**Background**

Prosthetics workshops build artificial arms from bought components and fit them to the wearer. They need a powered right hand, controlled by the wearer's muscle signals, that plugs into the quick-disconnect wrist they already laminate into their sockets. Their technicians service it at the bench with hexagon keys, so a hand that must go back to its maker costs the wearer weeks.

**Goals**

- Any finger can close while the others stay open. The thumb swings under power between facing the fingers and lying beside them.
- Pinch of 13 N between the thumb and the index and middle fingers together.
- Carry a 6.8 kg bag hooked on the four fingers.
- Close fully within 2 s.
- Keep its grip without current.
- Survive everyday knocks on the back of a finger and the side of the thumb.
- Last five years at 300 grips a day, about 550,000 grips.
- Let a technician exchange a single finger at the bench.

**Constraints**

- Volume: 150 hands a year. Parts and assembly should cost no more than 3,000 euros a hand.
- Mass: 460 g without battery.
- Size: at most 220 mm from the coupling's end to the longest fingertip, and 90 mm across the palm at the knuckles.
- Wrist: the arm's half of the coupling is bought. It takes a barrel 34 mm across and 14 mm long, locks in a groove 5 mm from the barrel's end, and has twelve index positions. The hand's base is 50 mm across, to meet the socket's ring.
- The wearer must be able to release the hand with the other hand, but not by accident.
- Supply: 7.4 V battery in the arm, 7.2 to 8.4 V in use. Power and two muscle signals arrive through a four-contact coaxial plug in the middle of the coupling.
- Environment: sweat and splashes, no immersion.

The designer's answer:

**Four separate pulls in one palm**

I start with the loads. The 6.8 kg bag is 67 N, or 17 N a finger if they share it. It hangs about 20 mm out on the first segment, which puts it 22 mm in front of the knuckle when the finger is closed: 17 x 22 = 0.37 N m. The pinch is the harder case for the motors, because 13 N acts at the fingertip.

One motor with a differential would be lighter and cheaper, but it cannot close one finger and leave the others open. So each finger gets its own drive. A small gear motor with an encoder is 32 mm long, and the little finger's first segment is only 26 mm, so the motors go in the palm. That also keeps wires out of the fingers.

The grip must hold without current, so I use a lead screw that locks itself. A No. 4-40 thread has a lead of 0.635 mm and a lead angle of 4.8 degrees, against a friction angle of about 8 degrees for greased steel in bronze. With the motor in line behind the screw, the drive would reach 56.6 + 32 = 89 mm below the knuckle. The little finger's knuckle is 103.6 mm above the coupling's end, so that motor would end at 15 mm, inside the wrist plate. I fold the motor back beside the screw and join them with two equal brass gears, 10 mm apart. The motor lies behind the screw, not next to it, because the drives converge to 15 to 17 mm apart at their feet and each foot is 13.4 mm wide.

The rod pulls a short link on the first segment. Its arm about the knuckle is 7.9 mm when the finger is straight and 12.7 mm when closed, and 90 degrees take 15.2 mm of stroke. A 30:1 motor at 1000 rpm gives 1000/60 x 0.635 = 10.6 mm/s, so 1.4 s. A 100:1 motor at 310 rpm would take 4.6 s.

The screw needs about 0.3 N mm for each newton. The motor stalls at 56 N mm and 1.6 A. Limited to 1 A it gives 35 N mm, enough for 113 N on the rods of index finger, middle finger and thumb. Ring and little finger are limited to 0.74 A and 78 N. 113 N x 7.9 mm, less 0.06 N m for the return spring and the friction it causes, leaves 0.83 N m at the knuckle.

The middle joint follows through a crossed steel link inside the first segment, anchored behind the knuckle. It turns about 97 degrees while the knuckle turns 90. A cord would do the same but would stretch and need adjusting. The link costs force at the tip: the outer segment turns about 1.2 times as fast as the knuckle, so the straight middle finger presses with 0.83 / (0.075 + 1.2 x 0.041) = 7 N, and the shorter index with about 9 N.

**Metal where the pull runs, print elsewhere**

At 150 hands a year, injection moulds for a palm with undercut seats and three sizes of finger segments would not pay. I print the palm, cover and segments in resin, which is far weaker than metal. The rod's pull is some 15 times the load on the fingertip, so it must not pass through the print. Knuckle and drive frame are one milled piece of 7075 aluminium, with the rod's bore, bearing seat and motor pilot cut in one set-up. In each ear of the first segment a bonded 7075 plate, 1.21 mm thick, joins the drive pin to the knuckle pin. The fingers' links and lever plates are laser-cut steel with reamed holes.

The cost aim decides the drives: all five use the same motor, screw, gears and thrust bearing, while rod and frame differ for the thumb.

A return spring pulls on the crossed link and keeps every joint loaded one way. It has 1.36 N/mm and 3.7 N of initial tension, so over its stretch of 1.1 to 7.7 mm it pulls with 5 to 14 N. I size it for a million strokes. The drive links have 2.5 mm of slot, so an open finger struck from behind folds by 2.5/7.9 rad, 18 degrees, and springs back.

Fingertips are silicone moulded over a screwed steel core, so a worn tip can be changed. The palm's grip pad is pressed rubber, bonded on.

**A thumb that swings and squeezes**

The thumb needs two axes. For the swing, a spur gear train could be driven back by a side load, so a 12 mm wide gear motor turns a steel worm against a 20-tooth bronze wheel. 0.05 N m x 20 x 0.32 efficiency gives 0.32 N m, and the worm holds when the motor is off. The wheel sits on a cone, pressed by a disc spring, and slips at 0.85 N m. In a pinch, a 13 N side load 41 mm from the axis makes 0.53 N m and does not slip it. With the thumb wide open the lever grows to 74 mm, and the same load makes 0.96 N m and slips it. That stays open: the workshops have to say whether a wide grip must bear it. If so, the disc spring must press harder and the wheel's teeth be checked for it. A potentiometer on the shaft still knows the angle after a slip.

For the squeeze, the fifth screw drive rides on the swinging carrier and pulls a milled 7075 lever. Its arm is 10.3 mm with the thumb wide open and about 14.6 mm where it meets the fingers. The pad is 68 mm above the pivot: 113 x 14.6/68 = 24 N, and 113 x 10.3/68 = 17 N wide open. At the 0.74 A of the ring finger it would be only 12 N there, too little for the pinch. The pull is greatest in effect near full flexion, where an arm of 16.2 mm makes 1.8 N m. That bends the carrier's foot, 2.8 x 6.3 mm, with 99 MPa and the lever at the rod's pin with about 45 MPa, while 7075 yields near 500 MPa. The 3 mm steel pins see about 75 MPa and yield near 200 MPa. A soft rubber gaiter covers both joints; the knit sock it is to be moulded onto isn't in the model yet.

**Holding on to the arm**

The coupling's groove suggests balls. Sprung balls could be pushed in by a heavy load, so mine rest on the lands of a hardened ring. Twenty 3.5 mm balls stand 0.46 mm proud. A sliding button turns the ring by 9 degrees and lets them sink 0.55 mm into flutes. The button lies 1 mm under the skin in a well that takes a fingertip, so a table edge does not press it. The retainer's flange is clamped by a toothed crown, and four M2.5 screws carry the hand.

**Wires, assembly, service**

Eight wires climb from the coaxial socket to a board of 55 x 37 mm under the back cover. It makes 6 V for the motors. This board and the thumb's sensor board are varnished once they are soldered, with sockets, switch and potentiometer masked. Each finger drive has one short six-wire lead with a plug. The thumb's lead passes near the rotation axis in a slack loop, tied at both ends.

The wrist plate goes into the palm first with the worm drive already tried on it, then the thumb frame and the coupling. The finger drives slide in from the back in keyed seats. A steel strap and an aluminium clamp hold all four with seven M2 screws, and the board sits on the clamp. To change a finger, cover, board, strap and clamp come off and it slides out backward with its drive.

**Check against the brief**

- Separate fingers, swinging thumb: met, six drives and 90 degrees of swing.
- Pinch of 13 N: met, with 24 N from the thumb where it meets the fingertips, 17 N from it wide open, and 16 N from the two fingers even when straight, before pin friction. One straight finger alone gives only 7 or 9 N. The thumb is short, so in a pinch the rubber tips meet end to end, not pad to pad.
- 6.8 kg hook load: the rod sees 0.37 N m / 12.7 mm = 29 N with the finger closed and 32 N at worst, half closed; its bearing holds 590 N. The printed segments and palm are to be tested.
- Closing in 2 s: met in free air, 15.2 / 10.6 = 1.4 s. At rated load the estimated 1.9 s is too close to call and has to be timed.
- Grip without current: met, by screws and worm, both with a lead angle of 4.8 degrees, below the friction angle.
- Knocks: finger and thumb give as described. A finger bent backward meets a hard stop, and the thumb has no give in flexion. To be tested.
- 550,000 grips: not shown. The return spring's coils are sized for it, but the stress in its hooks, where such springs break, has to be worked out. At 2.8 s a grip a finger's motor runs up to 430 hours; its maker has to confirm that life, or motor changes must be planned. Motor brushes and screws are to be tested.
- Finger exchange: met, with fifteen hexagon-socket screws and the plugs on the board, which has to come off.
- Mass of 460 g: missed. Fingers with their rods and screws come to about 136 g, the thumb with its carrier 64 g and the palm with all that is fixed to it 300 g, an estimated 500 g in all. The metal load path costs this. Before release at least 40 g must come out of the palm's 300 g: from the knuckle bases, wrist body and wrist plate, and from the printed palm, which is solid between the knuckles. How much each can give has to be worked out, the hook load tested on the lighter parts, and the hand weighed, as the 500 g are an estimate. The model does not have this change yet: it still has the heavy palm.
- Length: met, 196 mm. Palm width: met, 78 mm.
- Coupling: barrel (34 x 14 mm), groove height (5 mm), twelve positions and 50 mm base are met. The fits are to be tested on a real arm half.
- Release: met in layout; the button takes an estimated 6 to 15 N, to be tested.
- Supply: the voltage is met, as 7.2 V still leaves room above the 6 V rail. The current is open: with all motors stalled the socket carries 2.8 x 6 / 7.2 = 2.3 A plus the converter's loss, against its 4 A, but motors that still turn at their current limits draw more, 5 x 6 / 7.2 = 4.2 A if all six do so at once. The controller's program must keep the total below the 3 A fuse; that limit has still to be set.
- Sweat and splashes: the gaiter covers the thumb and varnish the boards, but the finger joints and the boards' sockets, switch and potentiometer are open. These electrics need a seal, and the fingers' music-wire springs and spring-steel links a coating against rust; neither is in the model yet. To be tested.
- Cost: not costed, so the 3,000 euros aren't shown; parts and assembly have to be priced before release. Shared drives, bought motors, and printing without moulds for the shells serve it.

design.py (build123d, millimetres) builds the pieces and their assembly, and ends with product, the parts list, where each made piece names the folder of its shop programs. Its other words: bodies: what moves as one, the first standing still; joins: how the copies of a body hold; joints: a tree, each at 0 in the pose drawn; stops: copies that meet at the end of a range; loops: pins that close a linkage; couples: gears, screws, belts and cables; springs: their two ends; order: each copy with the way it comes from, and how far; show: about six seconds of the product at work; stands: false if it is held, hung or bolted down; mounted: what a wall, door or bench holds; slings: cloth or cord fast to two bodies; bends: pressed aside as the other moves; part_of: the larger machine; carries: the load of its use; yearly: how many are made in a year; spec: the ratings, loads, sizes and flows of such a product; drives: what moves each axis; tools: tool points with their payload; harnesses: wires and cables with their ends, holds and runs, cut to length. Part 1 of 3:

FILE: design.py
"""Myoelectric prosthetic right hand: four linkage fingers, a two-axis thumb and a quick-disconnect wrist."""
import math
from bisect import bisect
from functools import cache
from itertools import accumulate

from build123d import *


# ---------------------------------------------------------------- sizes

# Pins and fits
PIN_HOLE, PIN_D, PIN_HEAD_D, PIN_HEAD_H, PIN_SEAT_D = 3, 2.97, 4, 0.6, 4.3
PIN_GRIP, ROD_PIN_GRIP, PIN_THREAD = 13.2, 6.5, 4
PIN_KEY, PIN_KEY_DEPTH, PIN_PILOT = 1.55, 1.3, (1.5, 1.8)  # socket in a pin's head: a 1.5 key holds it while its screw is turned
DOWEL_D, DOWEL_PRESS, DOWEL_RUN = 2, 1.98, 2.03
INSERT_D, INSERT_L = 3, 4  # M2
SMALL_BUSH_D, BUSH_D, BUSH_L, BUSH_TIGHT = 5, 6, 4, 0.02  # sintered bushes come that much over their reamed seats
LUG_SEAT = SMALL_BUSH_D + 0.1  # the middle joint's bushes are bonded in, lined up on a pin
GAP = 0.1

# Fingers: knuckle x and z, fan about y, flexion as drawn, size
KNUCKLE_Y = 9
FINGERS = {"index": (27.6, 111, 1, -13, "medium"), "middle": (8.8, 110.3, -2, 20, "long"),
           "ring": (-9.6, 109.6, -3, 38, "medium"), "little": (-27.8, 103.6, -6, 54, "short")}
KNUCKLE_RANGE = (-18, 72)
# size: knuckle to middle joint, crossed link, y and z of the fixed bend, fingertip
SIZES = {"long": (34.5, 34, -2, 29, "long"), "medium": (30.5, 29.8, -0.6, 21.5, "short"), "short": (26, 25.3, 0, 16, "short")}
DRIVE_PIN = (-5.5, 11)  # y, z in the first segment
ANCHOR = (4.5, 4)  # y, z of the crossed link's pin in the knuckle base
LINK_TAIL, TAIL_EYE, TAIL_HOLE = (2.8, -3.5), 1.8, 1.6  # the return spring pulls here, from the anchor
SPRING_PIN, SPRING_WAY = (0.7, -20.2), 72.9  # y, z of its other end in the knuckle base; slope of its bore
SPRING_BORES = [(5.5, -3.3), (6.3, 7.5)]  # size and start from that pin; the upper one lets the coils swing
SPRING_D, SPRING_WIRE, SPRING_LOOP, SPRING_HOOK = 4.8, 0.65, 3.9, 6.2  # coils, wire, reduced end loops, length of the long hook
LEVER_PIN = (-4.5, 3.5)  # y, z of the crossed link's pin in the outer segment
UPPER_PIN = 8.6  # from the middle pivot
LEVER_TANG = 4  # keys the lever plates into the outer segment
FORK, LUG, CHEEK, TUNNEL = 4.25, 4.25, 4.45, 2.25  # half widths: knuckle fork, middle lugs, inside the cheeks, link tunnel
EAR_R, LUG_R, CHEEK_R = 8.6, 5.8, 8
# A plate in each ear joins drive pin and knuckle pin, so that the rod's pull, 15 times the load on the fingertip, stays in metal; y, z
EAR_PLATE = [(-7.7, -10), (3.4, -10), (3.4, 1), (1.6, 5), (1.6, 15.3), (-4.8, 15.3), (-7.7, 12.2)]
WINDOW_Z, PALM_FACE_END, OUTER_WINDOW_Z, OUTER_WINDOW_R = 8.8, 4.3, 9.8, 1
SHOULDER_Z = 1.5  # behind the middle pivot: a finger that is pushed back bears here, not on its link
SLIT_X, SLIT_W, SLIT_END = 2.85, 0.9, 13.1
# first segment: share of its length, palm face y, back y, half width, half width of the palm face
FIRST_ROWS = [(-0.36, -8.7, 9, 7.7, 5.2), (0, -9.3, 11, 8.2, 5.2), (0.38, -9.3, 11, 7.9, 4.8), (0.78, -8.5, 9.6, 7.3, 3.8), (1.25, -7.7, 8.2, 7, 3.3)]
# outer segment up to the bend, and beyond it: z, palm y, nail y, half width
OUTER_ROWS = [(-9, -7.2, 8, 6.8), (-4.5, -7.7, 8.6, 7.4), (0, -7.9, 9, 7.6), (4.5, -7.8, 8.9, 7.5), (9, -7.4, 8, 7.2)]
TIP_ROWS = [(0, -6.3, 5.9, 6.2), (6, -6.2, 5.3, 6), (12, -6.2, 4.9, 5.8), (16, -5.8, 4.6, 5.7)]
TIP_BEND, TIP_DOME, TIP_SCREW_Z, TIP_SPLIT = 20, 7, 12.5, -1.4
TIP_STARTS = {"long": 0, "short": 3}
TIP_RIDGES, TIP_DIMPLE, DIMPLE_R = (15.6, 19.2), (5.7, -2, 1), 0.7  # z of the grip ridges; centre of the dimple in each flank, from the tip's seat
TIP_SCREW_SEAT, TIP_SCREW_MOUTH, NAIL_FLUTE = 3.3, 4, 0.45  # the screw's counterbore and its chamfer; depth of the flutes beside the nail side's spine
CORE_L, CORE_W, CORE_T, CORE_KEY, TIP_HOLE = 14, 5.4, 1.9, 0.6, 1.8  # steel core of a fingertip, its key into the segment, room for its screw
CORE_RIVETS, RIVET_D, RIVET_HEAD, PAD_RISE_Z = (-4, 4), 2.2, 3.8, 5.4  # the rubber runs through the core and forms heads behind it
SHEET, LEVER_T, DRIVE_LINK_T = 1.52, 1.21, 0.61
DRIVE_LINK, LINK_EYE, PLATE_EYE = 14, 2.1, 2.5  # hole distance and eye radii
LINK_GIVE, LINK_SLOT = 2.5, 3.1  # slot in the drive link: an open finger that is knocked from behind gives 18 degrees against its spring
BASE_W, BASE_FRONT, BASE_BACK, BASE_FOOT = 7.9, -5.35, 8.5, -22.5  # knuckle base; the rod's crosshead slides on its front
BASE_HORN = (13.6, 4.4)  # y, z; stops the first segment at -20 degrees
BASE_KEY_Z, BASE_KEY_W, BASE_KEY_DEPTH, BASE_SLOT, BASE_SLOT_Z = -16.8, 3.4, 0.8, 1.7, -2

# Screw drive of each finger and of the thumb: z runs from the foot of its frame along the screw, and the motor lies beside it at +y
ROD_Y, FOOT_Z = -8.5, -56.6  # from the knuckle
FOOT_W, FOOT_FRONT, FOOT_BACK, FOOT_H, MOTOR_SEAT, MOTOR_PILOT, DRIVE_SHAFT_L = 13.4, -5.1, 12.5, 3.6, 1.6, 4.03, 6
GEAR_MODULE, GEAR_TEETH, GEAR_W, GEAR_Z, GEAR_ROOM = 0.5, 20, 2.5, -4.4, 11.4
MOTOR_Y, GEAR_D = GEAR_MODULE * GEAR_TEETH, GEAR_MODULE * (GEAR_TEETH + 2)
D_BORE, D_FLAT = 3.03, 1.02  # takes the D shaft of an N20 gear motor
THRUST_D, THRUST_H, THRUST_WASHER, THRUST_SEAT = 8, 3.5, 1, 2.6  # thrust ball bearing F3-8M
SCREW_D, SCREW_LEAD, SCREW_Z = 2.845, 0.635, (-5.2, 6.6, 28.2)  # No. 4-40 UNC, lead angle 4.8 degrees: it locks itself; tail, start of the thread, tip
JOURNAL_D, COLLAR_D, COLLAR_Z = 3, 6, (GEAR_Z + GEAR_W, THRUST_SEAT - THRUST_H)
BARREL_FRONT, BARREL_BACK, BARRELS = -3.8, 4.7, {"finger": 36.9, "thumb": 26.8}
ROD_D, ROD_BORE, NUT_L, RODS = 4.96, 3.5, 10, {"finger": 34.2, "thumb": 23}  # from the eye to the tail, which is the nut
ROD_EYE_W, CROSSHEAD = 5, 6.2
ROD_HEAD = [(ROD_D / 2, -2.8), (3.8, -1.4), (3.8, 1.3), (2.2, 3)]  # radius, z
# A spring pin through the barrel ends a finger rod's opening stroke 0.3 mm past the open finger, with 5.6 mm of thread still engaged
STOP_PIN_D, STOP_PIN_Z, ROD_SLOT_W, ROD_SLOT = 1.5, 34.3, 1.8, (-22.3, -6.2)  # the slot's end centres, from the rod's eye
CASE_L, CASE_SCREWS, NOSE_W, NOSE_L = 22.8, [(x, MOTOR_Y / 2) for x in (-5.2, 5.2)], 4, 3.5  # the thumb's gear case; its barrel's end
LID_Z, EYE_Z, EYE_R, EYE_ROOM, TAB_W, GUARD_T, GUARD_TIE_Z = (-6.7, -4.95), -9.6, 2.6, 4, 4, 0.8, 8.5
# In opening, the screw's gear bears on a hardened shim, and this on the thumb's lid or on a steel plate under two posts of the knuckle base.
# The shim is picked to leave 0.05 of end play.
POSTS_Y, THRUST_NOSE, TAIL_ROOM = (1, 9.5), 4, (4, 0.6)  # the plate's reach before the screw; size and depth of the hole for the screw's tail
THRUST_PLATE_Z, THRUST_SCREW = LID_Z[1] - LEVER_T, (5, 3, 0.5)  # M1.6: length, head's size and height

# Palm: z, x from, x to, palm y, back y, widest at y, fullness of the palm side in x and y, fullness of the back
PALM_ROWS = [(14, -25, 25, -25, 25, 0, 2, 2, 2), (20, -25, 25, -25, 25, 0, 2, 2, 2), (32, -29, 28.5, -22.5, 28, 3, 2.7, 2.2, 2.5),
             (46, -33.5, 36, -15.5, 29.5, 6, 4.4, 2.5, 3.4), (60, -36.3, 39, -10.3, 29.5, 8, 6.5, 3, 4), (75, -38, 39.5, -8.3, 29.3, 9, 7.5, 3.1, 4.2),
             (88, -38.3, 39.5, -7.9, 28, 9, 7.5, 3.1, 4.6), (97, -38, 39.5, -7.4, 25, 9, 7.5, 3.1, 5), (105, -37.5, 39, -6.4, 20.5, 9, 7.5, 3.1, 5.4)]
PALM_SECTIONS = (14, 16, 18, 20, 23, 27, 32, 38, 46, 54, 62, 70, 78, 86, 92, 97, 101, 105)
PALM_Z, PALM_FOOT_R, WALL, COVER_WALL = 14, 0.7, 2.5, 2
PALM_EDGE = [(-45, 95.5), (-21, 96.3), (-18, 97.5), (-15.5, 100.8), (-12, 99.8), (-2, 100.3), (2, 103), (5, 101.4), (15, 101.7),
             (19, 104), (23, 101.6), (32, 101.6), (37, 103), (45, 103)]  # x, z of the top edge
COVER_Y, COVER_Z = KNUCKLE_Y + BASE_BACK, 28  # where the back cover parts
PAD_T, RIB_H, RIB_W, RIB_TOP, RIB_PITCH = 1, 0.5, 3.8, 94.3, 8.1
RIBS = [(-16, 35.5, 1.8), (-34, 34.8, 1.8), (-34, 34.5, 1.8), (-33.5, 1, 1.4), (-32.5, -3.7, 1.4), (-31, -6.5, 1.4), (-28.5, -6.7, 1.4), (-25, -8, 1.4)]  # x from, x to, corners
PAD_EDGE = [(37, 73.5), (28, 72.6), (14, 71.6), (4, 68.3), (-3.2, 60), (-6, 51), (-6.2, 40), (-8.5, 34), (-16, 32), (-24, 32.5)]  # x, z round the gaiter
PAD_SIDE = [(-29.8, 46), (-33.4, 61), (-35, 78), (-35, 110), (37, 110)]

# Thumb, in the carrier's frame: x outward, y toward the back of the hand, z up; the rotation axis passes through SHAFT_AT
THUMB_AXIS, SHAFT_AT, THUMB_TURN, THUMB_Y = (12, -10), (-2.5, -1.9), -18, -3.2
ROTATION_RANGE, FLEXION_RANGE = (-2, 88), (-31, 29)
THUMB_PIVOT, THUMB_EYE, THUMB_ROD_PIN, THUMB_ROD_Y = (26, 34.3), (11, 40.5), (46.4, 72), -0.5  # x, z
# thumb: z, pad side x, nail side x, half width
THUMB_ROWS = [(77.5, 36.3, 52.9, 7.4), (84, 36.8, 53.2, 7.4), (95, 37.8, 53.7, 7.5), (103, 38.2, 53.7, 7.4), (108, 39, 53.6, 7.3)]
THUMB_DOME, THUMB_LEAN, THUMB_SPLIT, THUMB_PAD_Z, THUMB_SCREW_Z = 10.2, 2, 42.8, 94, 102.6
TANG_X, TANG_W, TANG_T, TANG_END, TANG_SCREWS, TANG_SEAT = 46, 7, 4.3, 93.5, (86.2, 90.8), -6
TANG_HOLE, TANG_RECESS_W = 2.4, 4.4  # the thumb's holes for those M2 screws (ISO 273 medium), and one recess for both heads
THUMB_LEVER_T, THUMB_ROOT, ROOT_SLOPE = 7.9, (44.6, 79.6), 8  # x, z and slope of the thumb's lower end
TANG_Y, CLEVIS_Z = THUMB_ROD_Y - THUMB_LEVER_T / 2, (-8.6, 4.8)  # the tang's flush side; room for the rod's head, from its pin

# Gaiter. On the palm: bearing from the point GAITER_EYE, z, height over the skin; free rings: inner x, z, outer x, z, y from, y to, skew
GAITER_EYE, GAITER_T, GAITER_THIN, CUFF_STRETCH = (8, 6), 1.15, 1, 1.03
GAITER_LIP, GAITER_BEAD = 2.8, (1.5, 0.9)  # depth of the lip; depth and height of the bead that hooks behind the palm's wall
GAITER_DEEPER = (2.2, 1.8, 1.3, 0.7, 0.2, *[0] * 14, 0.2, 0.8, 1.7, 2.3, 2.4)  # round the mouth from the back, where the wall lies aslant
GAITER_LOWER = {15: 0.3, 16: 0.7, 17: 0.7, 18: 0.3}  # at these points the lip dips under the worm wheel
GAITER_WIRE, GAITER_GROOVE = 1.4, (2.05, 0.6)  # the spring ring that spreads the bead; place and depth of its groove in the lip
GAITER_SPREAD = 0.12  # that ring's bends spring open by this share: it presses with 0.3 N/mm, against 0.2 from the stretched skin
CUFF_L, CUFF_GROOVE, CUFF_GROOVE_DEPTH = 3.4, (1.1, 2.7), 0.7  # below the rim: the cuff's seat, and the thumb's groove that its ring snaps into
CUFF_RING, CUFF_RING_GAP = (-0.6, 0.3), 1  # outside and inside of that ring, from the cuff's bore; its split
CUFF_CROWN = 0.5  # height of the rounded rim
GAITER_BASE = [(-33, 70.5, -0.4), (-66, 69.6, -0.4), (-117, 62, -0.4), (-120.5, 44, -0.4), (-103, 29.5, -0.4), (-79, 23.1, -0.4),
               (-46, 22, -0.4), (-14, 22, -0.4), (5, 32, -0.4), (8, 48, -0.4), (3, 61, -0.4), (-12, 69, -0.4)]
GAITER_SEAM = [(-35, 70, 2), (-64, 66, 3), (-101, 57.5, 3), (-99, 44, 3), (-85, 35.5, 2.6), (-66, 29.5, 2.4),
               (-40, 24.8, 2.6), (-15, 24.3, 3), (2, 33.5, 2.6), (4, 48.5, 2.4), (0, 61, 2), (-14, 68.8, 1.8)]
GAITER_RINGS = [(20, 71.3, 37.4, 33.3, -26.3, 17, 3), (27, 74.3, 51.5, 59.4, -19.8, 10.2, 0.4), (32.3, 80.3, 53.5, 76.1, -12.8, 7.5, 0.2),
                (35, 84.8, 54.3, 82.1, -11.8, 5.6, 0)]
GAITER_WELTS = {1: (0.5, 0.3), 3: (1.2, 0.45), 4: (0.9, 0.3)}  # ring: half width and height of its seam
# Four pleats on the web side open as the thumb swings, so that no line of the skin stretches by more than a quarter.
# In the carrier's frame: centre of the circle that the pleat's root follows, its radius, and its tilt about y
GAITER_PLEATS = [((35.2, -11.6, 49.9), 21.4, 59), ((41.5, -11.9, 56.7), 19.5, 45), ((46.9, -9.7, 66.5), 17.6, 28), ((47.7, -7.6, 73.5), 15.7, 18)]
PLEAT_GAP, PLEAT_WALL, PLEAT_REACH = 0.7, 0.8, 11

# Wrist: the hand's half of the quick-disconnect coupling for 40 to 54 mm lamination rings
WRIST_D, RETAINER_T, RETAINER_TOP, RETAINER_STEP = 34, 0.6, 9.4, 11.4
BALL_D, BALL_HOLE, BALL_Z, BALL_R, BALLS = 3.5, 3.3, 5, 15.71, 20
BALL_TURNS = [k * 360 / BALLS for k in range(BALLS)]
BALL_WINDOW = (2.4, 2.3, 0.85)  # the window over each ball: width, height from its centre, and round corners
NOTCH_W, NOTCH_TURN, RACE_R = 24, -76, 13.95
CROWN_FLOOR, CROWN_TOP, CROWN_R, CROWN_BORE, CROWN_TEETH, CROWN_GAP = 1, 3, 11.4, 8, 12, 3.4
LEDGE_R, LEDGE_Z = 12.4, 2  # the crown holds the retainer's flange here, so that the hand hangs on its screws
SOCKET_D, SOCKET_TOP, PILOT_D = 10, 13, 12
RETAINER_SEAT = WRIST_D / 2 - RETAINER_T + 0.025  # press fit
# The lock ring's lands hold the balls out; turned by half their pitch, its flutes let them sink under the retainer's skin
CORE_R, CORE_PLAY, RING_Z, FLUTE_D, FLUTE_DEPTH, LOCK_TURN = 10.7, 0.03, (3.1, 7.1), 3.97, 0.55, 180 / BALLS
# The body's skirt is a cage: its radial slots guide each ball at its middle, so that a flute's edge lifts it with a pressure angle of 41 degrees.
# That would jam only at a friction of 0.45; cage and ring are greased
CAGE_R, CAGE_SLOT, CAGE_ROOF, RING_ROOF = (RACE_R + GAP, RETAINER_SEAT - GAP), BALL_D + GAP, BALL_Z + BALL_D / 2 + GAP, RING_Z[1] + GAP
LOCK_BEARING, LOCK_PIN_R, LOCK_PIN_D, LOCK_PIN_L = 198, 12.3, 1.5, 12
LOCK_WAY = (3.5, LOCK_BEARING + LOCK_TURN / 2)  # size and bearing of the hole that stops the pin both ways
SLIDE_W, SLIDE_T, SLIDE_ENDS, SLIDE_HOLE = 3.9, 2.66, (-18.2, 2.3), 1.8  # release slide
# Its button lies 1 mm under the palm's skin, in a well that only a fingertip enters: x and y of the well's floor from the lock pin
WELL_FLOOR, WELL_H, WELL_R, WELL_WALL = [(-5.6, -17.2), (3.6, -11.9)], 9, 1.6, 1.2
RELEASE_SUNK, RELEASE_TRAVEL, RELEASE_PLAY = 1, 2.1, 0.3
RELEASE_SPRING, RELEASE_FREE, RELEASE_WIRE, RELEASE_COILS = (2.6, 10.5), 11.8, 0.5, 13  # diameter and fitted length; it presses with 6 to 15 N
SLIDE_GROOVE = (SLIDE_W + 0.2, SLIDE_T + 0.14, SLIDE_ENDS[1] + RELEASE_SPRING[1] - 1.58)  # width, depth, centre of its end
WRIST_PROFILE = [(CAGE_R[1] - 0.4, CROWN_TOP), (CAGE_R[1], CROWN_TOP + 0.4), (CAGE_R[1], RING_ROOF), (RETAINER_SEAT, RING_ROOF + 0.5),
                 (RETAINER_SEAT, RETAINER_STEP), (WRIST_D / 2, RETAINER_STEP), (WRIST_D / 2, PALM_Z), (PILOT_D / 2 - 0.03, PALM_Z),
                 (PILOT_D / 2 - 0.03, PALM_Z + 0.7), (PILOT_D / 2 - 0.3, PALM_Z + 1)]  # radius, z
WRIST_BORE = [(4.2, PALM_Z + 1), (4.2, SOCKET_TOP), (SOCKET_D / 2 + 0.05, SOCKET_TOP), (SOCKET_D / 2 + 0.05, CROWN_TOP)]
PLATE_D, PLATE_TOP, WIRE_SLOT = 47, 18, (135, 13, 7.6)  # slot: bearing, length, width
WRIST_SCREWS = [(8.4, 0), (0, 8.4), (-8.4, 0), (0, -8.4)]
PALM_SCREWS = [(8, 17.3), (-8, 17.3), (-14.5, -12.3), (-3, -18)]  # uneven, so that the plate fits one way only
BOSS_W, BOSS_TOP, NUT_Z, NUT_AF, NUT_H = 9, 27, 24.8, 5.5, 2.4  # buttresses on the palm's wall, with an M3 nut sunk in each

# N20 gear motor
GEAR_MOTOR_MICRO_W = 12  # width
GEAR_MOTOR_MICRO_H = 10  # thickness over the flats
GEAR_MOTOR_MICRO_GEARS = 9  # gearbox length
GEAR_MOTOR_MICRO_CAN = 15  # motor length behind the gearbox
GEAR_MOTOR_MICRO_BACK = 27  # length behind the front, terminals included
GEAR_MOTOR_MICRO_SHAFT = 3  # shaft diameter
GEAR_MOTOR_MICRO_FLAT = 2.5  # shaft over its flat
GEAR_MOTOR_MICRO_SHAFT_L = 10  # shaft length from the front
GEAR_MOTOR_MICRO_BOSS = 4  # boss round the shaft, diameter
GEAR_MOTOR_MICRO_BOSS_H = 0.8  # boss height
GEAR_MOTOR_MICRO_APART = 9  # the two M1.6 threads, centre to centre
GEAR_MOTOR_MICRO_ENCODER = 32  # length behind the front with an encoder
MOTOR_SCREWS = (-GEAR_MOTOR_MICRO_APART / 2, GEAR_MOTOR_MICRO_APART / 2)

# Thumb rotation drive, from the rotation axis
MODULE, WHEEL_TEETH, WHEEL_W, BACKLASH = 0.7, 20, 5, 0.03
WHEEL_D = MODULE * (WHEEL_TEETH + 2)
WORM_PITCH_D, WORM_THREAD, WORM_HUB_D, WORM_TIP, WORM_ENDS = 8.4, 7.6, 5.4, 0.47, (-5.4, 5)
WORM_LEAD, LEAD_ANGLE = math.pi * MODULE, math.degrees(math.atan(MODULE / WORM_PITCH_D))  # under 5 degrees: it locks itself
WHEEL_LEAD = WORM_LEAD * WHEEL_TEETH / math.sin(math.radians(LEAD_ANGLE))
WORM_Y, WORM_Z, WORM_WALL, SHIM_T, END_PLAY = 11.22, 27, 8, 0.5, 0.02  # the shims are picked to leave this play
WORM_BAY = (WORM_ENDS[0] - SHIM_T, WORM_ENDS[1] + SHIM_T + END_PLAY)
MOTOR_X, BAY_D, JOURNAL_SEAT = WORM_BAY[0] - MOTOR_SEAT, 12.4, 2.98
BRACKET_END, WORM_COVER_Z, WORM_COVER_SCREWS = 6.1, (18.1, 38.6), [(16.9, 20.8), (10.8, 35.8)]  # x of the cover's seat; screws as y, z
# A disc spring presses the wheel onto the shaft's cone with 325 N: no play, and it slips at 0.85 N m, before the teeth suffer
CONE_R, CONE_Z, CONE_SLOPE, DISC_H, CLUTCH_D, CLUTCH_PITCH, CLUTCH_NUT_H = 3.3, 25.2, math.tan(math.radians(10)), 0.56, 5, 0.5, 2.5
CLUTCH_NUT_Z = WORM_Z - WHEEL_W / 2 - DISC_H - CLUTCH_NUT_H
SHAFT_D, SHAFT_FOOT_D, SHAFT_FLAT, SHAFT_Z = 4, 3, 1.5, (14.3, 18.03, 21.2, 40.9)  # foot, ends of the sensor's seat, top
POST_R, POST_Z, POST_FLAT, POST_SCREWS = 5.5, (30, 37.35), 2.4, (-2.5, 2.5)  # the carrier is screwed to this flat
SHAFT_PROFILE = [(SHAFT_FOOT_D / 2 - 0.3, SHAFT_Z[0]), (SHAFT_FOOT_D / 2 - 0.015, SHAFT_Z[0] + 0.3), (SHAFT_FOOT_D / 2 - 0.015, SHAFT_Z[1]),
                 (SHAFT_D / 2 - 0.015, SHAFT_Z[1]), (SHAFT_D / 2 - 0.015, SHAFT_Z[2]), (2.2, SHAFT_Z[2]), (CLUTCH_D / 2, SHAFT_Z[2] + 0.3), (CLUTCH_D / 2, CONE_Z),
                 *((CONE_R + CONE_SLOPE * (z - WORM_Z), z) for z in (CONE_Z, POST_Z[0])), (POST_R, POST_Z[0]), (POST_R, POST_Z[1]),
                 (SHAFT_D / 2 - 0.015, POST_Z[1]), (SHAFT_D / 2 - 0.015, SHAFT_Z[3] - 0.3), (SHAFT_D / 2 - 0.3, SHAFT_Z[3])]  # radius, z
BRACKET_TOE, COLUMN_Y, FLANGE_R, FLANGE_Z = 6, (8, 19.5), 4.3, (37.4, 41.4)
BRACKET_SCREWS, BRACKET_DOWELS = [(2, 8.3), (-0.8, 17.3)], [(-5.2, 17.3), (3.6, 13.2)]
BRACKET_DOWEL_D, PLATE_DOWEL_SEAT = 2.5, 2.48
PLATE_SCREWS, PLATE_DOWELS = ([(THUMB_AXIS[0] + x, THUMB_AXIS[1] + y) for x, y in spots] for spots in (BRACKET_SCREWS, BRACKET_DOWELS))
CARRIER_W, CARRIER_Z, CARRIER_WAIST, TONGUE_X, FORK_END = PIN_GRIP, (30.8, 37.1), 34.3, (-7.2, 5), 22
SENSOR_BOARD_T, SENSOR_H, SENSOR_HOLE, SENSOR_SCREW, SENSOR_TURN = 0.8, 2.1, 4.6, (-6.7, 4.7), 90
SENSOR_BOARD = [(-3.5, -4.5), (2.5, -4.5), (5.6, -1.5), (5.6, 16.5), (-3.2, 16.5), (-3.2, 10.5), (-6, 7.6), (-9.4, 7.6), (-9.4, 3)]

# Inside the palm, as x and z
DECK_Z, SHELF_FRONT = 80, -6.2
SHELF = [(-45, 37.5), (-15, 38.5), (-8, 40.5), (-5, 43.5), (22, 43.5), (24, 46), (45, 46), (45, 58), (-45, 58)]
TIE_BRIDGE = (0, 3, 40)  # x, y, z of its underside
COVER_SCREWS, COVER_SEAT = [(17.8, 91.5), (-17.8, 91.5), (20.5, 37), (-20.5, 37)], COVER_Y + 3.8
CLAMP_SCREWS = [(0.3, 92), (18.4, 44.6), (-11, 43.2)]
CLAMP = [(-22, 41), (23, 41), (30.5, 56), (30.5, 73.5), (-28, 73.5), (-28, 52)]
STRAP = [(32.5, 87.3), (32.5, 97.5), (-12, 96), (-20, 94.6), (-30.5, 89), (-30.5, 79.5), (-20, 80.6), (-15.5, 85.6)]
AERIAL_WINDOW, CLAMP_WINDOW = (21, 57, 13, 11), (-3, 62.5, 26, 10)  # x, z, width, height
BOARD = [(-16.5, 36), (16.5, 36), (16.5, 42), (25, 46), (29, 56), (29, 73), (-26, 73), (-26, 56), (-23, 46), (-16.5, 42)]
BOARD_SCREWS, BOARD_T, STANDOFF_D, STANDOFF_L = [(25.5, 69.5), (-22.5, 62.5), (-19, 47.5), (12.5, 46.4)], 1, 3.2, 3
BOARD_Y = COVER_Y + STANDOFF_L
AXIS_SOCKETS = (17, 7, -3.5, -14, 11, -10.5)  # x of the sockets for the four fingers, thumb flexion and thumb rotation
WRIST_NETS = ["OPEN", "CLOSE", "GND", "GND", "GND", "VIN", "VIN", "VIN"]
BUTTON, BUTTON_D, BUTTON_SEAT, LAMP, LAMP_D = (1, 47), 9, 26.8, (1, 62), 3
BUTTON_PROFILE = [(0, -3.05), (1.4, -3.05), (1.5, 1.9), (3.5, 1.9), (3.6, -0.8), (6, -0.8), (6, 0), (BUTTON_D / 2, 0), (BUTTON_D / 2 - 0.1, 2.9), (3.8, 3.4), (0, 3.4)]
LAMP_PROFILE = [(0, -3.7), (2, -3.7), (2, 0), (LAMP_D / 2, 0), (LAMP_D / 2, 2.5), (LAMP_D / 2 - 0.3, 2.8), (0, 2.8)]

CUT, KEEP = Mode.SUBTRACT, Mode.INTERSECT
UP = (Align.CENTER, Align.CENTER, Align.MIN)


# ---------------------------------------------------------------- sculpted bodies

def between(rows, z):
    """The row at z, on curves that pass through the given rows and never overshoot them."""
    rates = [[(v - u) / (b[0] - a[0]) for u, v in zip(a, b)] for a, b in zip(rows, rows[1:])]
    slopes = [rates[0], *([2 * p * q / (p + q) if p * q > 0 else 0 for p, q in zip(a, b)] for a, b in zip(rates, rates[1:])), rates[-1]]
    k = min(max(bisect([r[0] for r in rows], z) - 1, 0), len(rows) - 2)
    h = rows[k + 1][0] - rows[k][0]
    t = (z - rows[k][0]) / h
    return [(1 + 2 * t) * (1 - t) ** 2 * a + t * (1 - t) ** 2 * h * p + t * t * (3 - 2 * t) * b + t * t * (t - 1) * h * q
            for a, b, p, q in zip(rows[k], rows[k + 1], slopes[k], slopes[k + 1])]


def steps(start, end, count):
    return [start + (end - start) * k / (count - 1) for k in range(count)]


def power(value, fullness):
    return math.copysign(abs(round(value, 9)) ** (2 / fullness), value)


def oval(z, x0, x1, y0, y1, mid, front, back, count, grow=0):
    """Even points round a section that is widest at y = mid. front, back: fullness in x and y (2 is an ellipse)."""
    points = []
    for way, depth, (nx, ny) in ((1, y1 - mid, back), (-1, y0 - mid, front)):
        fine = [complex((x0 + x1) / 2 + way * (x1 - x0) / 2 * power(math.cos(t), nx), mid + depth * power(math.sin(t), ny)) for t in steps(0, math.pi, 161)]
        run = [0, *accumulate(abs(b - a) for a, b in zip(fine, fine[1:]))]
        for s in steps(0, run[-1], count // 2 + 1)[:-1]:
            i = bisect(run, s) - 1
            points.append(fine[i] + (fine[i + 1] - fine[i]) * (s - run[i]) / (run[i + 1] - run[i]))
    points = points[count * 3 // 8:] + points[:count * 3 // 8]
    ways = [points[(k + 1) % count] - points[k - 1] for k in range(count)]
    return [Vector(p.real, p.imag, z) for p in (p - 1j * grow * way / abs(way) for p, way in zip(points, ways))]


def hoop(points):
    return Wire([Edge.make_spline(points, periodic=True, parameters=list(range(len(points) + 1)))])


def skin(rings):
    return Solid.make_loft([hoop(r) for r in rings])


def palm_ring(z, grow=0):
    _, x0, x1, y0, y1, mid, nx, ny, back = between(PALM_ROWS, z)
    return oval(z, x0, x1, y0, y1, mid, (nx, ny), (back, 1 + back / 2), 40, grow)


@cache
def palm_form(grow=0):
    """The palm's outer body, grown or shrunk all round."""
    return skin([palm_ring(z, grow) for z in PALM_SECTIONS])


def digit_ring(z, y0, y1, half, fullness=3, grow=0):
    return oval(z, -half, half, y0, y1, (y0 + y1) / 2, (fullness, fullness), (fullness - 0.3, fullness - 0.3), 16, grow)


def domed(rows, depth, lean=0, fullness=3):
    """The rows of a digit at even steps, closed by a round end."""
    z, y0, y1, half = rows[-1]
    end = []
    for angle in (24, 46, 66, 84):
        s, c = math.sin(math.radians(angle)), math.cos(math.radians(angle))
        mid = (y0 + y1) / 2 + lean * s * s
        end.append((z + depth * s, mid - (y1 - y0) / 2 * c, mid + (y1 - y0) / 2 * c, half * c, fullness - 0.5 * s))
    return [(*between(rows, at), fullness) for at in steps(rows[0][0], z, round((z - rows[0][0]) / 3.5) + 1)] + end


def bend_place(size):
    return Pos(0, *SIZES[size][2:4]) * Rot(TIP_BEND, 0, 0)


def moved(place, points):
    return [(place * Pos(p)).position for p in points]


def fluted(ring, depth):
    """A digit's ring with a shallow flute on each side of the nail side's spine."""
    inward = (ring[6] - ring[14]).normalized()
    return [p + inward * depth * (k in (13, 15)) for k, p in enumerate(ring)]


@cache
def outer_form(size):
    bend = bend_place(size)
    tip = [moved(bend * Rot(-TIP_BEND / 2 * (k == 0), 0, 0), digit_ring(*row)) for k, row in enumerate(domed(TIP_ROWS, TIP_DOME))]
    root = [digit_ring(*row, 3.4) for row in OUTER_ROWS]
    shares = steps(0, 1, round((SIZES[size][3] - OUTER_ROWS[-1][0]) / 4) + 1)[1:-1]
    shank = [[a + (b - a) * share for a, b in zip(root[-1], tip[0])] for share in shares]
    return skin(root[:-1] + [fluted(root[-1], NAIL_FLUTE / 2), *(fluted(ring, NAIL_FLUTE) for ring in shank + tip[:2]), fluted(tip[2], NAIL_FLUTE / 2)] + tip[3:])


@cache
def tip_form(grow=0):
    return skin([digit_ring(*row, grow) for row in domed([(-4, *TIP_ROWS[0][1:]), *TIP_ROWS], TIP_DOME)])


@cache
def thumb_form(grow=0):
    """The thumb's body, in a frame like a finger's: the pad looks along -y."""
    return skin([digit_ring(*row, grow) for row in domed(THUMB_ROWS, THUMB_DOME, THUMB_LEAN, 2.8)])


def first_section(z, y0, y1, half, flat):
    """A flat palm face, two bevels and a round back."""
    side = [(half - 1, y0 + 1.5), (half, y0 * 0.2), (half * 0.85, y1 * 0.66)]
    back = [Vector(x, y, z) for x, y in side + [(0, y1)] + [(-x, y) for x, y in side[::-1]]]
    corners = [back[-1], Vector(-flat, y0, z), Vector(flat, y0, z), back[0]]
    return Wire([Edge.make_spline(back, parameters=list(range(7))), *(Edge.make_line(a, b) for a, b in zip(corners, corners[1:]))])


@cache
def on_palm(bearing, z, height):
    """The point of the palm's skin that lies at that bearing from GAITER_EYE."""
    eye, way = Vector(*GAITER_EYE, z), Vector(1, 0, 0).rotate(Axis.Z, bearing)
    ring = [p - eye for p in palm_ring(z, height)]
    for a, b in zip(ring, ring[1:] + ring[:1]):
        before, after = way.cross(a).Z, way.cross(b).Z
        if before <= 0 < after:
            return eye + a + (b - a) * (before / (before - after))


CARRIER = Pos(*THUMB_AXIS, 0) * Rot(0, 0, THUMB_TURN) * Pos(-Vector(SHAFT_AT))
THUMB = CARRIER * Pos(0, THUMB_Y, 0) * Rot(0, 0, -90)


@cache
def gaiter_lines():
    """24 curves from the gaiter's base to its cuff, through its rings."""
    rings = []
    for rows in (GAITER_BASE, GAITER_SEAM):
        line = hoop([Vector(r) for r in rows]).edge().geom_adaptor()
        rings.append([on_palm(*line.Value(k / 2).Coord()) for k in range(24)])
    for x0, z0, x1, z1, y0, y1, skew in GAITER_RINGS:
        fullness = 2.6 if z1 > 70 else 2.2
        turns = [(power(math.cos(t), fullness), power(math.sin(t), fullness)) for t in steps(0, 2 * math.pi, 25)[:-1]]
        rings.append(moved(CARRIER, [((x0 + x1 + (x0 - x1) * c) / 2, (y0 + y1 + (y0 - y1) * s) / 2 + skew * c, (z0 + z1 + (z0 - z1) * c) / 2) for c, s in turns]))
    lines = []
    for points in zip(*rings):
        run = [0, *accumulate((b - a).length ** 0.8 for a, b in zip(points, points[1:]))]
        lines.append((Edge.make_spline(list(points), parameters=run).geom_adaptor(), list(enumerate(run))))
    return lines[18:] + lines[:18]


def gaiter_ring(s, out=0, along=0):
    """The ring at s (0 at the base, 5 at the cuff), moved off the skin and along it."""
    here, ahead = ([Vector(line.Value(between(run, s)[1] + step)) for line, run in gaiter_lines()] for step in (0, 0.01))
    ways = [(b - a).normalized() for a, b in zip(here, ahead)]
    return [p + way * along + (here[(k + 1) % 24] - here[k - 1]).cross(way).normalized() * out for k, (p, way) in enumerate(zip(here, ways))]


GAITER_MIDDLE, GAITER_WAY = Vector(17, -8, 47), Vector(1, 0, 0).rotate(Axis.Z, -55)


def gaiter_mouth(depth, inset=0, flat=False):
    """The outline of the palm's thumb opening, that far inside the skin; flat: on a plane that far behind its middle."""
    ring = []
    for p in gaiter_ring(0):
        out = p - GAITER_MIDDLE
        ahead = out.dot(GAITER_WAY)
        ring.append(p - (out - GAITER_WAY * ahead).normalized() * inset - GAITER_WAY * (depth + ahead * flat))
    return ring


def lip_ring(depth, inset=0):
    """A ring of the gaiter's lip; at the back it lies deeper, so that the palm keeps a wall over the bead."""
    return [p - GAITER_WAY * GAITER_DEEPER[k] - Z * GAITER_LOWER.get(k, 0) for k, p in enumerate(gaiter_mouth(depth, inset))]


def gaiter_panel(a, b, wall=0):
    """The rings of the panel between two seams; with a wall, those of its inside."""
    first, last = (GAITER_WELTS.get(s, (0, 0))[0] for s in (a, b))
    return [gaiter_ring(a + (b - a) * share, -wall, first - (first + last) * share) for share in steps(0, 1, 3 * (b - a) + 1)]


def gaiter_bands():
    """The outside of the gaiter from its bead to its cuff's bore: lip, panels, the welts between them, and the rounded rim."""
    bands = chain(*gaiter_lip())
    for a, b in zip((0, *GAITER_WELTS), (*GAITER_WELTS, 5)):
        bands.append(gaiter_panel(a, b))
        if b in GAITER_WELTS:
            half, height = GAITER_WELTS[b]
            bands.append([gaiter_ring(b, 0, -half), gaiter_ring(b, height), gaiter_ring(b, 0, half)])
    rim, bore = gaiter_ring(5), cuff_ring(0)
    return bands + [[rim, [(a + b) / 2 + Z * CUFF_CROWN for a, b in zip(rim, bore)], bore]]


def gaiter_lip():
    """The outside of the lip, from its inner end over the bead to the palm's skin."""
    depth, height = GAITER_BEAD
    return [lip_ring(GAITER_LIP, -height), lip_ring(depth, -height), lip_ring(depth), gaiter_ring(0)]


def sewn(bands, caps=()):
    """A solid whose faces are lofts through each band of rings, and flat caps."""
    def halved(ring):
        whole = hoop(ring).edge().geom_adaptor()
        half = len(ring) // 2
        return Wire([Edge.make_spline((ring + ring[:1])[k:k + half + 1], [Vector(whole.DN(u, 1)) for u in (k, k + half)],
                                      parameters=list(range(half + 1)), scale=False) for k in (0, half)])

    faces = [face for band in bands for face in Shell.make_loft([halved(r) for r in band]).faces()]
    return Solid(Shell(faces + [Face(halved(r)) for r in caps])).fix()


def chain(*rings):
    return [[a, b] for a, b in zip(rings, rings[1:])]


# ---------------------------------------------------------------- plain bodies and linkages

def slab(x0, x1, y0, y1, z0, z1):
    return Solid.make_box(x1 - x0, y1 - y0, z1 - z0, Plane((x0, y0, z0)))


def peg(d, start, way, length):
    return Solid.make_cylinder(d / 2, length, Plane(start, z_dir=way))


def drilled(d, start, way, length):
    """A blind hole, with the drill's point beyond its length."""
    return peg(d, start, way, length) + Solid.make_cone(d / 2, 0, 0.3 * d, Plane(Vector(start) + way * length, z_dir=way))


def sink(d, start, way):
    """A 90 degree countersink."""
    return Solid.make_cone(d / 2, 0.5, d / 2 - 0.5, Plane(start, z_dir=way))


X, Y, Z = Vector(1, 0, 0), Vector(0, 1, 0), Vector(0, 0, 1)


def pin_seat(y, z):
    """A pivot pin's bore along x, with a recess for the head at each end."""
    return [peg(PIN_HOLE, (-10, y, z), X, 20), *(peg(PIN_SEAT_D, (side * PIN_GRIP / 2, y, z), X * side, 4) for side in (1, -1))]


def turned(point, angle):
    return Vector(*point).rotate(Axis.Z, angle)


def heading(way):
    return math.degrees(math.atan2(way.Y, way.X))


def curl(size, flexion):
    """The middle joint's angle that the crossed link gives."""
    length, link = SIZES[size][:2]
    span, lever = turned(ANCHOR, -flexion) - Vector(0, length), Vector(LEVER_PIN)
    opening = math.acos((span.length ** 2 + lever.length ** 2 - link ** 2) / (2 * span.length * lever.length))
    return (heading(span) - math.degrees(opening) - heading(lever) + 90) % 360 - 90


@cache
def places(finger):
    """Where each link of a finger lies."""
    x, z, fan, flexion, size = FINGERS[finger]
    base = Pos(x, KNUCKLE_Y, z) * Rot(0, fan, 0)
    first = base * Rot(flexion, 0, 0)
    outer = first * Pos(0, 0, SIZES[size][0]) * Rot(curl(size, flexion), 0, 0)
    link = turned((0, SIZES[size][0]), flexion) + turned(LEVER_PIN, flexion + curl(size, flexion)) - Vector(ANCHOR)
    pin = turned(DRIVE_PIN, flexion)
    eye = Vector(ROD_Y, pin.Y - math.sqrt(DRIVE_LINK ** 2 - (pin.X - ROD_Y) ** 2))
    rod = base * Pos(0, eye.X, eye.Y)
    spring = Vector(ANCHOR) + turned(LINK_TAIL, heading(link) - 90) - Vector(SPRING_PIN)
    return {"base": base, "first": first, "outer": outer, "tip": outer * bend_place(size) * Pos(0, TIP_SPLIT, TIP_SCREW_Z),
            "link": base * Pos(0, *ANCHOR) * Rot(heading(link) - 90, 0, 0), "rod": rod, "drive": rod * Rot(heading(pin - eye) - 90, 0, 0),
            "screw": base * Pos(0, ROD_Y, FOOT_Z), "spring": base * Pos(0, *SPRING_PIN) * Rot(heading(spring) - 90, 0, 0), "stretch": spring.length}


# ---------------------------------------------------------------- fingers

def make_first_segment(size):
    length = SIZES[size][0]
    shoulder = [Vector(0, length) + turned((y, SHOULDER_Z - GAP), curl(size, KNUCKLE_RANGE[0])) for y in (12, 0)]
    with BuildPart() as segment:
        add(Solid.make_loft([first_section(share * length, *row) for share, *row in FIRST_ROWS]))
        with BuildSketch(Plane.YZ):  # side outline: knuckle ears, shank, shoulder, middle lugs
            Circle(EAR_R)
            Polygon((-EAR_R + 0.2, -1.8), (EAR_R - 0.3, -2.2), (12, 10), *shoulder, (-LUG_R + 0.1, length - 1),
                    (-LUG_R + 0.1, length - PALM_FACE_END), (-11, length - PALM_FACE_END), (-11, 10), align=None)
            with Locations((0, length)):
                Circle(LUG_R)
        extrude(amount=10, both=True, mode=KEEP)
        for side in (1, -1):  # room for the outer segment's cheeks
            with BuildSketch(Plane.YZ.offset(side * LUG)):
                with Locations((0, length)):
                    Circle(CHEEK_R + 0.3)
                    Polygon((1.2, -8.1), (7, -4), (12, 1), (12, 9), (-12, 9), (-12, -10.1), align=None)
            extrude(amount=side * 6, mode=CUT)
        add(slab(-FORK, FORK, -12, 12, -12, WINDOW_Z), mode=CUT)
        with BuildSketch(Plane.YZ):  # tunnel for the crossed link and its levers
            Polygon((-2.6, WINDOW_Z - 1), (6, WINDOW_Z - 1), (3.8, length - 5), (3.8, length + 7), (-9, length + 7), (-9, length - 4.1),
                    (-6.9, length - 5.6), (-6.9, length - 8), (-2.6, 11.5), align=None)
        extrude(amount=TUNNEL, both=True, mode=CUT)
        for side in (1, -1):  # slits for the drive link plates
            with BuildSketch(Plane.YZ.offset(side * SLIT_X)):
                with Locations(DRIVE_PIN):
                    Circle(2.9)
                Polygon((-11, 7), (-2.9, 7), (-2.9, 11), (-5.5, SLIT_END), (-11, SLIT_END), align=None)
            extrude(amount=SLIT_W / 2, both=True, mode=CUT)
            with BuildSketch(Plane.YZ.offset(side * (SLIT_X + SLIT_W / 2))):  # their ends run in here when the finger folds
                Polygon(Vector(DRIVE_PIN) + (0.4, 0), *(Vector(DRIVE_PIN) + turned((LINK_GIVE, 0), a) for a in (-10, 35, 80)), align=None)
                offset(amount=PLATE_EYE + 0.2)
            extrude(amount=-side * (SLIT_W + 0.3), mode=CUT)
            with BuildSketch(Plane.YZ.offset(side * FORK)):  # pocket for the ear plate, with room for the glue
                Polygon(*EAR_PLATE, align=None)
                offset(amount=GAP / 2, kind=Kind.INTERSECTION)
            extrude(amount=side * (LEVER_T + GAP), mode=CUT)
        with BuildSketch(Plane.YZ):  # way in for the anchor pin
            SlotArc(Edge.make_circle(Vector(ANCHOR).length, start_angle=-15, end_angle=57), DOWEL_D + 0.4)
        extrude(amount=-10, mode=CUT)
        add(pin_seat(0, 0) + pin_seat(*DRIVE_PIN) + [peg(LUG_SEAT, (-10, 0, length), X, 20)], mode=CUT)
    return segment.part


def make_ear_plate():  # bonded in, lined up on both pins
    with BuildPart() as plate:
        with BuildSketch() as flat:
            with Locations((0, 10)):
                SlotCenterToCenter(20, 2 * (EAR_R - GAP), rotation=90)
            Polygon(*EAR_PLATE, align=None, mode=KEEP)
            with Locations((0, 0), DRIVE_PIN):
                Circle(PIN_HOLE / 2, mode=CUT)
        extrude(flat.sketch, amount=LEVER_T, dir=Z)
    return plate.part

def pad_room(start, end, rise):
    """What a rubber tip takes of its digit, from the middle of its seat."""
    with BuildPart() as room:
        with BuildSketch(Plane.YZ) as side:
            Polygon((-12, start), (0, start), (0, PAD_RISE_Z), (rise, end), (-12, end), align=None)
            fillet(side.vertices().sort_by_distance((0, start, 0))[0], 2.8)
        extrude(amount=10, both=True)
    return room.part


def finger_pad_room(tip):
    return pad_room(TIP_STARTS[tip] - TIP_SCREW_Z, 12, 2.2)


def thumb_pad_room():
    return pad_room(THUMB_PAD_Z - THUMB_SCREW_Z, 17, 3.4)


def tip_seat(screw, nail):
    """The core's pocket and the screw's hole, chamfered where it leaves the nail side."""
    with BuildPart() as seat:
        with BuildSketch(Plane.XZ.offset(1)):
            SlotOverall(CORE_L + 0.3, CORE_W + 0.3, rotation=90)
        extrude(amount=-1 - CORE_KEY)
        add([peg(1.8, (0, 0, 0), Y, 15), peg(TIP_SCREW_SEAT, (0, screw + CORE_KEY - CORE_T, 0), Y, 9), sink(TIP_SCREW_MOUTH + 2, (0, nail + 1, 0), -Y)])
    return seat.part


def lever_outline(eye):
    with BuildSketch() as outline:
        Polygon((0, 0), (0, UPPER_PIN), (LEVER_PIN[0] + 0.5, LEVER_PIN[1]), align=None)
        offset(amount=eye)
        with Locations((0, UPPER_PIN)):
            SlotCenterToCenter(2 * LEVER_TANG, 2 * eye, rotation=90)
    return outline.sketch


def make_outer_segment(size):
    seat = bend_place(size) * Pos(0, TIP_SPLIT, TIP_SCREW_Z)
    with BuildPart() as window:  # between the cheeks
        with BuildSketch(Plane.YZ):
            Polygon((-12, -10), (12, -10), (12, SHOULDER_Z), (LUG_R + 0.4, SHOULDER_Z), (3.2, 7), (3.2, OUTER_WINDOW_Z), (-12, OUTER_WINDOW_Z + 0.7), align=None)
        extrude(amount=CHEEK, both=True)
        fillet(window.faces().sort_by(Axis.Z)[-1].edges().filter_by(Axis.X, reverse=True), OUTER_WINDOW_R)
    with BuildPart() as segment:
        add(outer_form(size))
        with BuildSketch(Plane.YZ):  # round cheeks
            Circle(CHEEK_R)
            Polygon((-CHEEK_R + 0.3, -2.1), (CHEEK_R - 0.7, -3.2), (35, 60), (-25, 60), align=None)
        extrude(amount=10, both=True, mode=KEEP)
        add(window.part, mode=CUT)
        with BuildSketch(Plane.YZ):  # pocket for the lever plates
            add(lever_outline(PLATE_EYE + GAP))
        extrude(amount=TUNNEL, both=True, mode=CUT)
        add(seat * finger_pad_room(SIZES[size][4]), mode=CUT)
        add(seat * tip_seat(4, between(TIP_ROWS, TIP_SCREW_Z)[2] - TIP_SPLIT), mode=CUT)
        add(pin_seat(0, 0) + pin_seat(0, UPPER_PIN), mode=CUT)
    return segment.part


def ridged(form, ridges, room, half, dimples=()):
    """A rubber tip's outside, with its grip ridges and dimples."""
    with BuildPart() as ridge:
        with BuildSketch(Plane.XZ):
            with Locations(*[(0, z) for z in ridges]):
                SlotOverall(2 * half, 1.1)
        extrude(amount=12)
        add(form(0.3), mode=KEEP)
    with BuildPart() as pad:
        add(form(0))
        add(ridge.part)
        add(room, mode=KEEP)
        for at in dimples:
            with Locations(at):
                Sphere(DIMPLE_R, rotation=(0, 0, 90), mode=CUT)
    return pad.part


@cache
def tip_rubber(tip):
    if tip == "thumb":
        return ridged(lambda grow: Pos(0, -THUMB_SPLIT, -THUMB_SCREW_Z) * thumb_form(grow), (4.8, 8.4), thumb_pad_room(), 4)
    dimples = [(side * TIP_DIMPLE[0], *TIP_DIMPLE[1:]) for side in (1, -1)]
    return ridged(lambda grow: Pos(0, -TIP_SPLIT, -TIP_SCREW_Z) * tip_form(grow), [z - TIP_SCREW_Z for z in TIP_RIDGES], finger_pad_room(tip), 3.8, dimples)


def make_tip_core():
    with BuildPart() as core:
        with BuildSketch():
            SlotOverall(CORE_L, CORE_W, rotation=90)
            Circle(0.8, mode=CUT)
        extrude(amount=CORE_T)
        add(core_rivets(), mode=CUT)
    return core.part


def core_rivets():
    return [peg(RIVET_D, (0, y, 0), Z, CORE_T) + sink(RIVET_HEAD, (0, y, 0), Z) for y in CORE_RIVETS]


CORE = Plane.XZ.offset(-CORE_KEY).location


def make_tip(tip):
    with BuildPart() as pad:
        add(tip_rubber(tip))
        add(CORE * make_tip_core(), mode=CUT)
        add([CORE * rivet for rivet in core_rivets()])
        add(peg(1.6, (0, 1, 0), -Y, 1 + TIP_HOLE), mode=CUT)
    return pad.part


def make_thumb_body():
    seat = Pos(0, THUMB_SPLIT, THUMB_SCREW_Z)
    root = Pos(0, *THUMB_ROOT) * Rot(-ROOT_SLOPE, 0, 0)
    side, rim = THUMB_Y - TANG_Y, (GAITER_RINGS[-1][1] + GAITER_RINGS[-1][3]) / 2 - THUMB_ROOT[1]
    with BuildPart() as groove:  # for the cuff's ring
        add(root * slab(-12, 12, -12, 12, rim - CUFF_GROOVE[1], rim - CUFF_GROOVE[0]))
        add(thumb_form(-CUFF_GROOVE_DEPTH), mode=CUT)
    with BuildPart() as thumb:
        add(thumb_form())
        add(root * slab(-12, 12, -12, 12, -9, 0), mode=CUT)
        chamfer(thumb.faces().sort_by(Axis.Z)[0].edges(), CUFF_GROOVE_DEPTH - GAP)  # spreads that ring
        add(groove.part, mode=CUT)
        add(seat * thumb_pad_room(), mode=CUT)
        add(seat * tip_seat(8, between(THUMB_ROWS, THUMB_SCREW_Z)[2] - THUMB_SPLIT), mode=CUT)
        add(slab(side - TANG_T, side + 0.2, TANG_X - TANG_W / 2 - GAP, TANG_X + TANG_W / 2 + GAP, 70, TANG_END + 0.3), mode=CUT)
        add([peg(TANG_HOLE, (side + 1.8, TANG_X, z), -X, 12) for z in TANG_SCREWS], mode=CUT)
        with BuildSketch(Plane.YZ.offset(TANG_SEAT)):
            SlotCenterPoint((TANG_X, sum(TANG_SCREWS) / 2), (TANG_X, TANG_SCREWS[0]), TANG_RECESS_W)
        extrude(amount=-6, mode=CUT)
    return thumb.part


# ---------------------------------------------------------------- palm skin

def below_edge(drop=0):
    with BuildPart() as room:
        with BuildSketch(Plane.XZ):
            Polygon((-45, 0), (45, 0), *[(x, z - drop) for x, z in PALM_EDGE[::-1]], align=None)
        extrude(amount=40, both=True)
    return room.part


def pad_field():
    with BuildPart() as field:
        with BuildSketch(Plane.XZ.offset(-4)):
            with BuildLine():
                Spline(*PAD_EDGE)
                Polyline(PAD_EDGE[-1], *PAD_SIDE, PAD_EDGE[0])
            make_face()
        extrude(amount=35, dir=-Y)
    return field.part


@cache
def pad_outside():
    """The pad's ribbed face and all that lies behind it."""
    with BuildPart() as ribs:
        with BuildSketch(Plane.XZ.offset(-3)):
            for k, (start, end, corner) in enumerate(RIBS):
                with Locations(((start + end) / 2, RIB_TOP - k * RIB_PITCH)):
                    RectangleRounded(end - start, RIB_W, corner)
        extrude(amount=35)
        add(palm_form(RIB_H), mode=KEEP)
    with BuildPart() as pad:
        add(palm_form())
        add(pad_field(), mode=KEEP)
        add(ribs.part)
        add(below_edge(), mode=KEEP)
    return pad.part


def make_palm_pad():
    with BuildPart() as pad:
        add(pad_outside())
        add(palm_form(-PAD_T), mode=CUT)
    return pad.part


def cuff_ring(drop, bead=0):
    """The cuff's bore, that far below its rim. It is drawn as moulded, and stretches onto the thumb."""
    ring = []
    for p in moved(THUMB.inverse(), gaiter_ring(5)):
        _, y0, y1, half = between(THUMB_ROWS, p.Z - drop)
        mid = (y0 + y1) / 2
        fullness = 2.8 if p.Y < mid else 2.5
        reach = CUFF_STRETCH * (abs(p.X / (half - bead)) ** fullness + abs((p.Y - mid) / (y1 - mid - bead)) ** fullness) ** (1 / fullness)
        y = mid + (p.Y - mid) / reach
        ring.append((p.X / reach, y, p.Z - drop + (p.Y - y) * math.tan(math.radians(ROOT_SLOPE))))
    return moved(THUMB, ring)


def cuff_band(bead):
    """The lower and the upper edge of one side of the cuff's ring."""
    return [cuff_ring(CUFF_GROOVE[1] - GAP, bead), cuff_ring(CUFF_GROOVE[0] + GAP, bead)]


def gaiter_lining():
    """The inside of the gaiter, from its lip to the cuff's rim."""
    foot = [gaiter_ring(s, -wall) for s, wall in zip((0.5, 0.75), (GAITER_T, GAITER_T))]
    lower, upper = gaiter_panel(1, 3, GAITER_THIN), gaiter_panel(3, 4, GAITER_THIN)
    (bottom, top), (place, depth) = cuff_band(0), GAITER_GROOVE
    lip = [lip_ring(GAITER_LIP, GAITER_T), lip_ring(place, GAITER_T - depth), lip_ring(2 * place - GAITER_LIP, GAITER_T)]
    cuff = [cuff_ring(CUFF_L), bottom, *cuff_band(CUFF_RING[0]), top, cuff_ring(0)]
    return chain(*lip, foot[0]) + [foot + lower[:1], lower, [lower[-1], upper[0]], upper] + chain(upper[-1], *cuff)


def stitches():
    """The stitches above the two upper seams stand proud, so that they don't notch the skin; the lower row leaves the pleats out."""
    marks = []
    for s, count, sewn_at in ((3, 40, range(13, 37)), (4, 34, range(34))):
        line = hoop(gaiter_ring(s, 0.03, GAITER_WELTS[s][0] + 0.6))
        for k in sewn_at:
            start, end = line @ ((k + 0.2) / count), line @ ((k + 0.8) / count)
            marks.append(peg(0.5, start, end - start, (end - start).length))
    return marks


def pleats(wall=0):
    """The gaps of the pleats as whole rings; with a wall, their outsides."""
    rings = []
    for centre, radius, tilt in GAITER_PLEATS:
        with BuildPart() as pleat:
            with BuildSketch(Plane.XZ):
                with Locations((radius + PLEAT_REACH / 2, 0)):
                    SlotOverall(PLEAT_REACH + 2 * wall, PLEAT_GAP + 2 * wall)
            revolve(axis=Axis.Z)
        rings.append(CARRIER * Pos(centre) * Rot(0, tilt, 0) * pleat.part.solid())
    return rings


def make_gaiter():
    lip, foot = chain(lip_ring(GAITER_LIP, GAITER_T), gaiter_lip()[0]), gaiter_mouth(16, 9, True)
    middle = [gaiter_ring(s, -GAITER_THIN / 2) for s in steps(1, 4 + 1 / 3, 11)]
    with BuildPart() as folds:
        add(pleats(PLEAT_WALL))
        add(sewn(chain(foot, middle[0]) + [middle] + chain(middle[-1], gaiter_ring(5)), [foot, gaiter_ring(5)]), mode=KEEP)
    with BuildPart() as gaiter:
        add(sewn(lip + gaiter_bands() + gaiter_lining()))
        add(folds.part)
        add(stitches())
        add(pleats(), mode=CUT)
    return gaiter.part


def gaiter_wire():
    """The centre line of the gaiter's spring ring, as straights and bends; its ends lie under the front panel, which pulls least."""
    ring = lip_ring(GAITER_GROOVE[0], GAITER_T + GAP)
    ring = ring[11:] + ring[:11]
    corners = [p + (p * 2 - ring[k - 1] - ring[(k + 1) % len(ring)]) / 8 for k, p in enumerate(ring)]
    edges, at = [], corners[0] + (corners[1] - corners[0]) / 3
    for before, corner, after in zip(corners, corners[1:], corners[2:] + corners[:1]):
        reach = 0.45 * min((corner - before).length, (after - corner).length)
        start, end = (corner + (p - corner).normalized() * reach for p in (before, after))
        edges += [Edge.make_line(at, start), Edge.make_tangent_arc(start, corner - before, end)]
        at = end
    return edges + [Edge.make_line(at, corners[0] + (corners[-1] - corners[0]) / 3)]


def make_gaiter_ring():  # pinched together, it lets the gaiter out of the palm
    path = gaiter_wire()
    with BuildPart() as ring:
        with BuildSketch(Plane(path[0] @ 0, z_dir=path[0] % 0)):
            Circle(GAITER_WIRE / 2)
        sweep(path=Wire(path))
    return ring.part


def make_cuff_ring():  # a split ring, bonded into the cuff; lifted by one end, it lets go of the thumb
    outside, inside = map(cuff_band, CUFF_RING)
    with BuildPart() as ring:
        add(sewn(chain(*outside, *inside[::-1], outside[0])))
        add(THUMB * slab(-12, 0, THUMB_ROOT[0] + 2, THUMB_ROOT[0] + 2 + CUFF_RING_GAP, 70, 90), mode=CUT)
    return ring.part


# ---------------------------------------------------------------- palm body and cover

def buttresses():
    with BuildPart() as bosses:
        with BuildSketch():
            for at in map(Vector, PALM_SCREWS):
                with Locations(at + at.normalized() * 5):
                    SlotCenterToCenter(10, BOSS_W, rotation=heading(at))
        extrude(amount=BOSS_TOP)
    return bosses.part
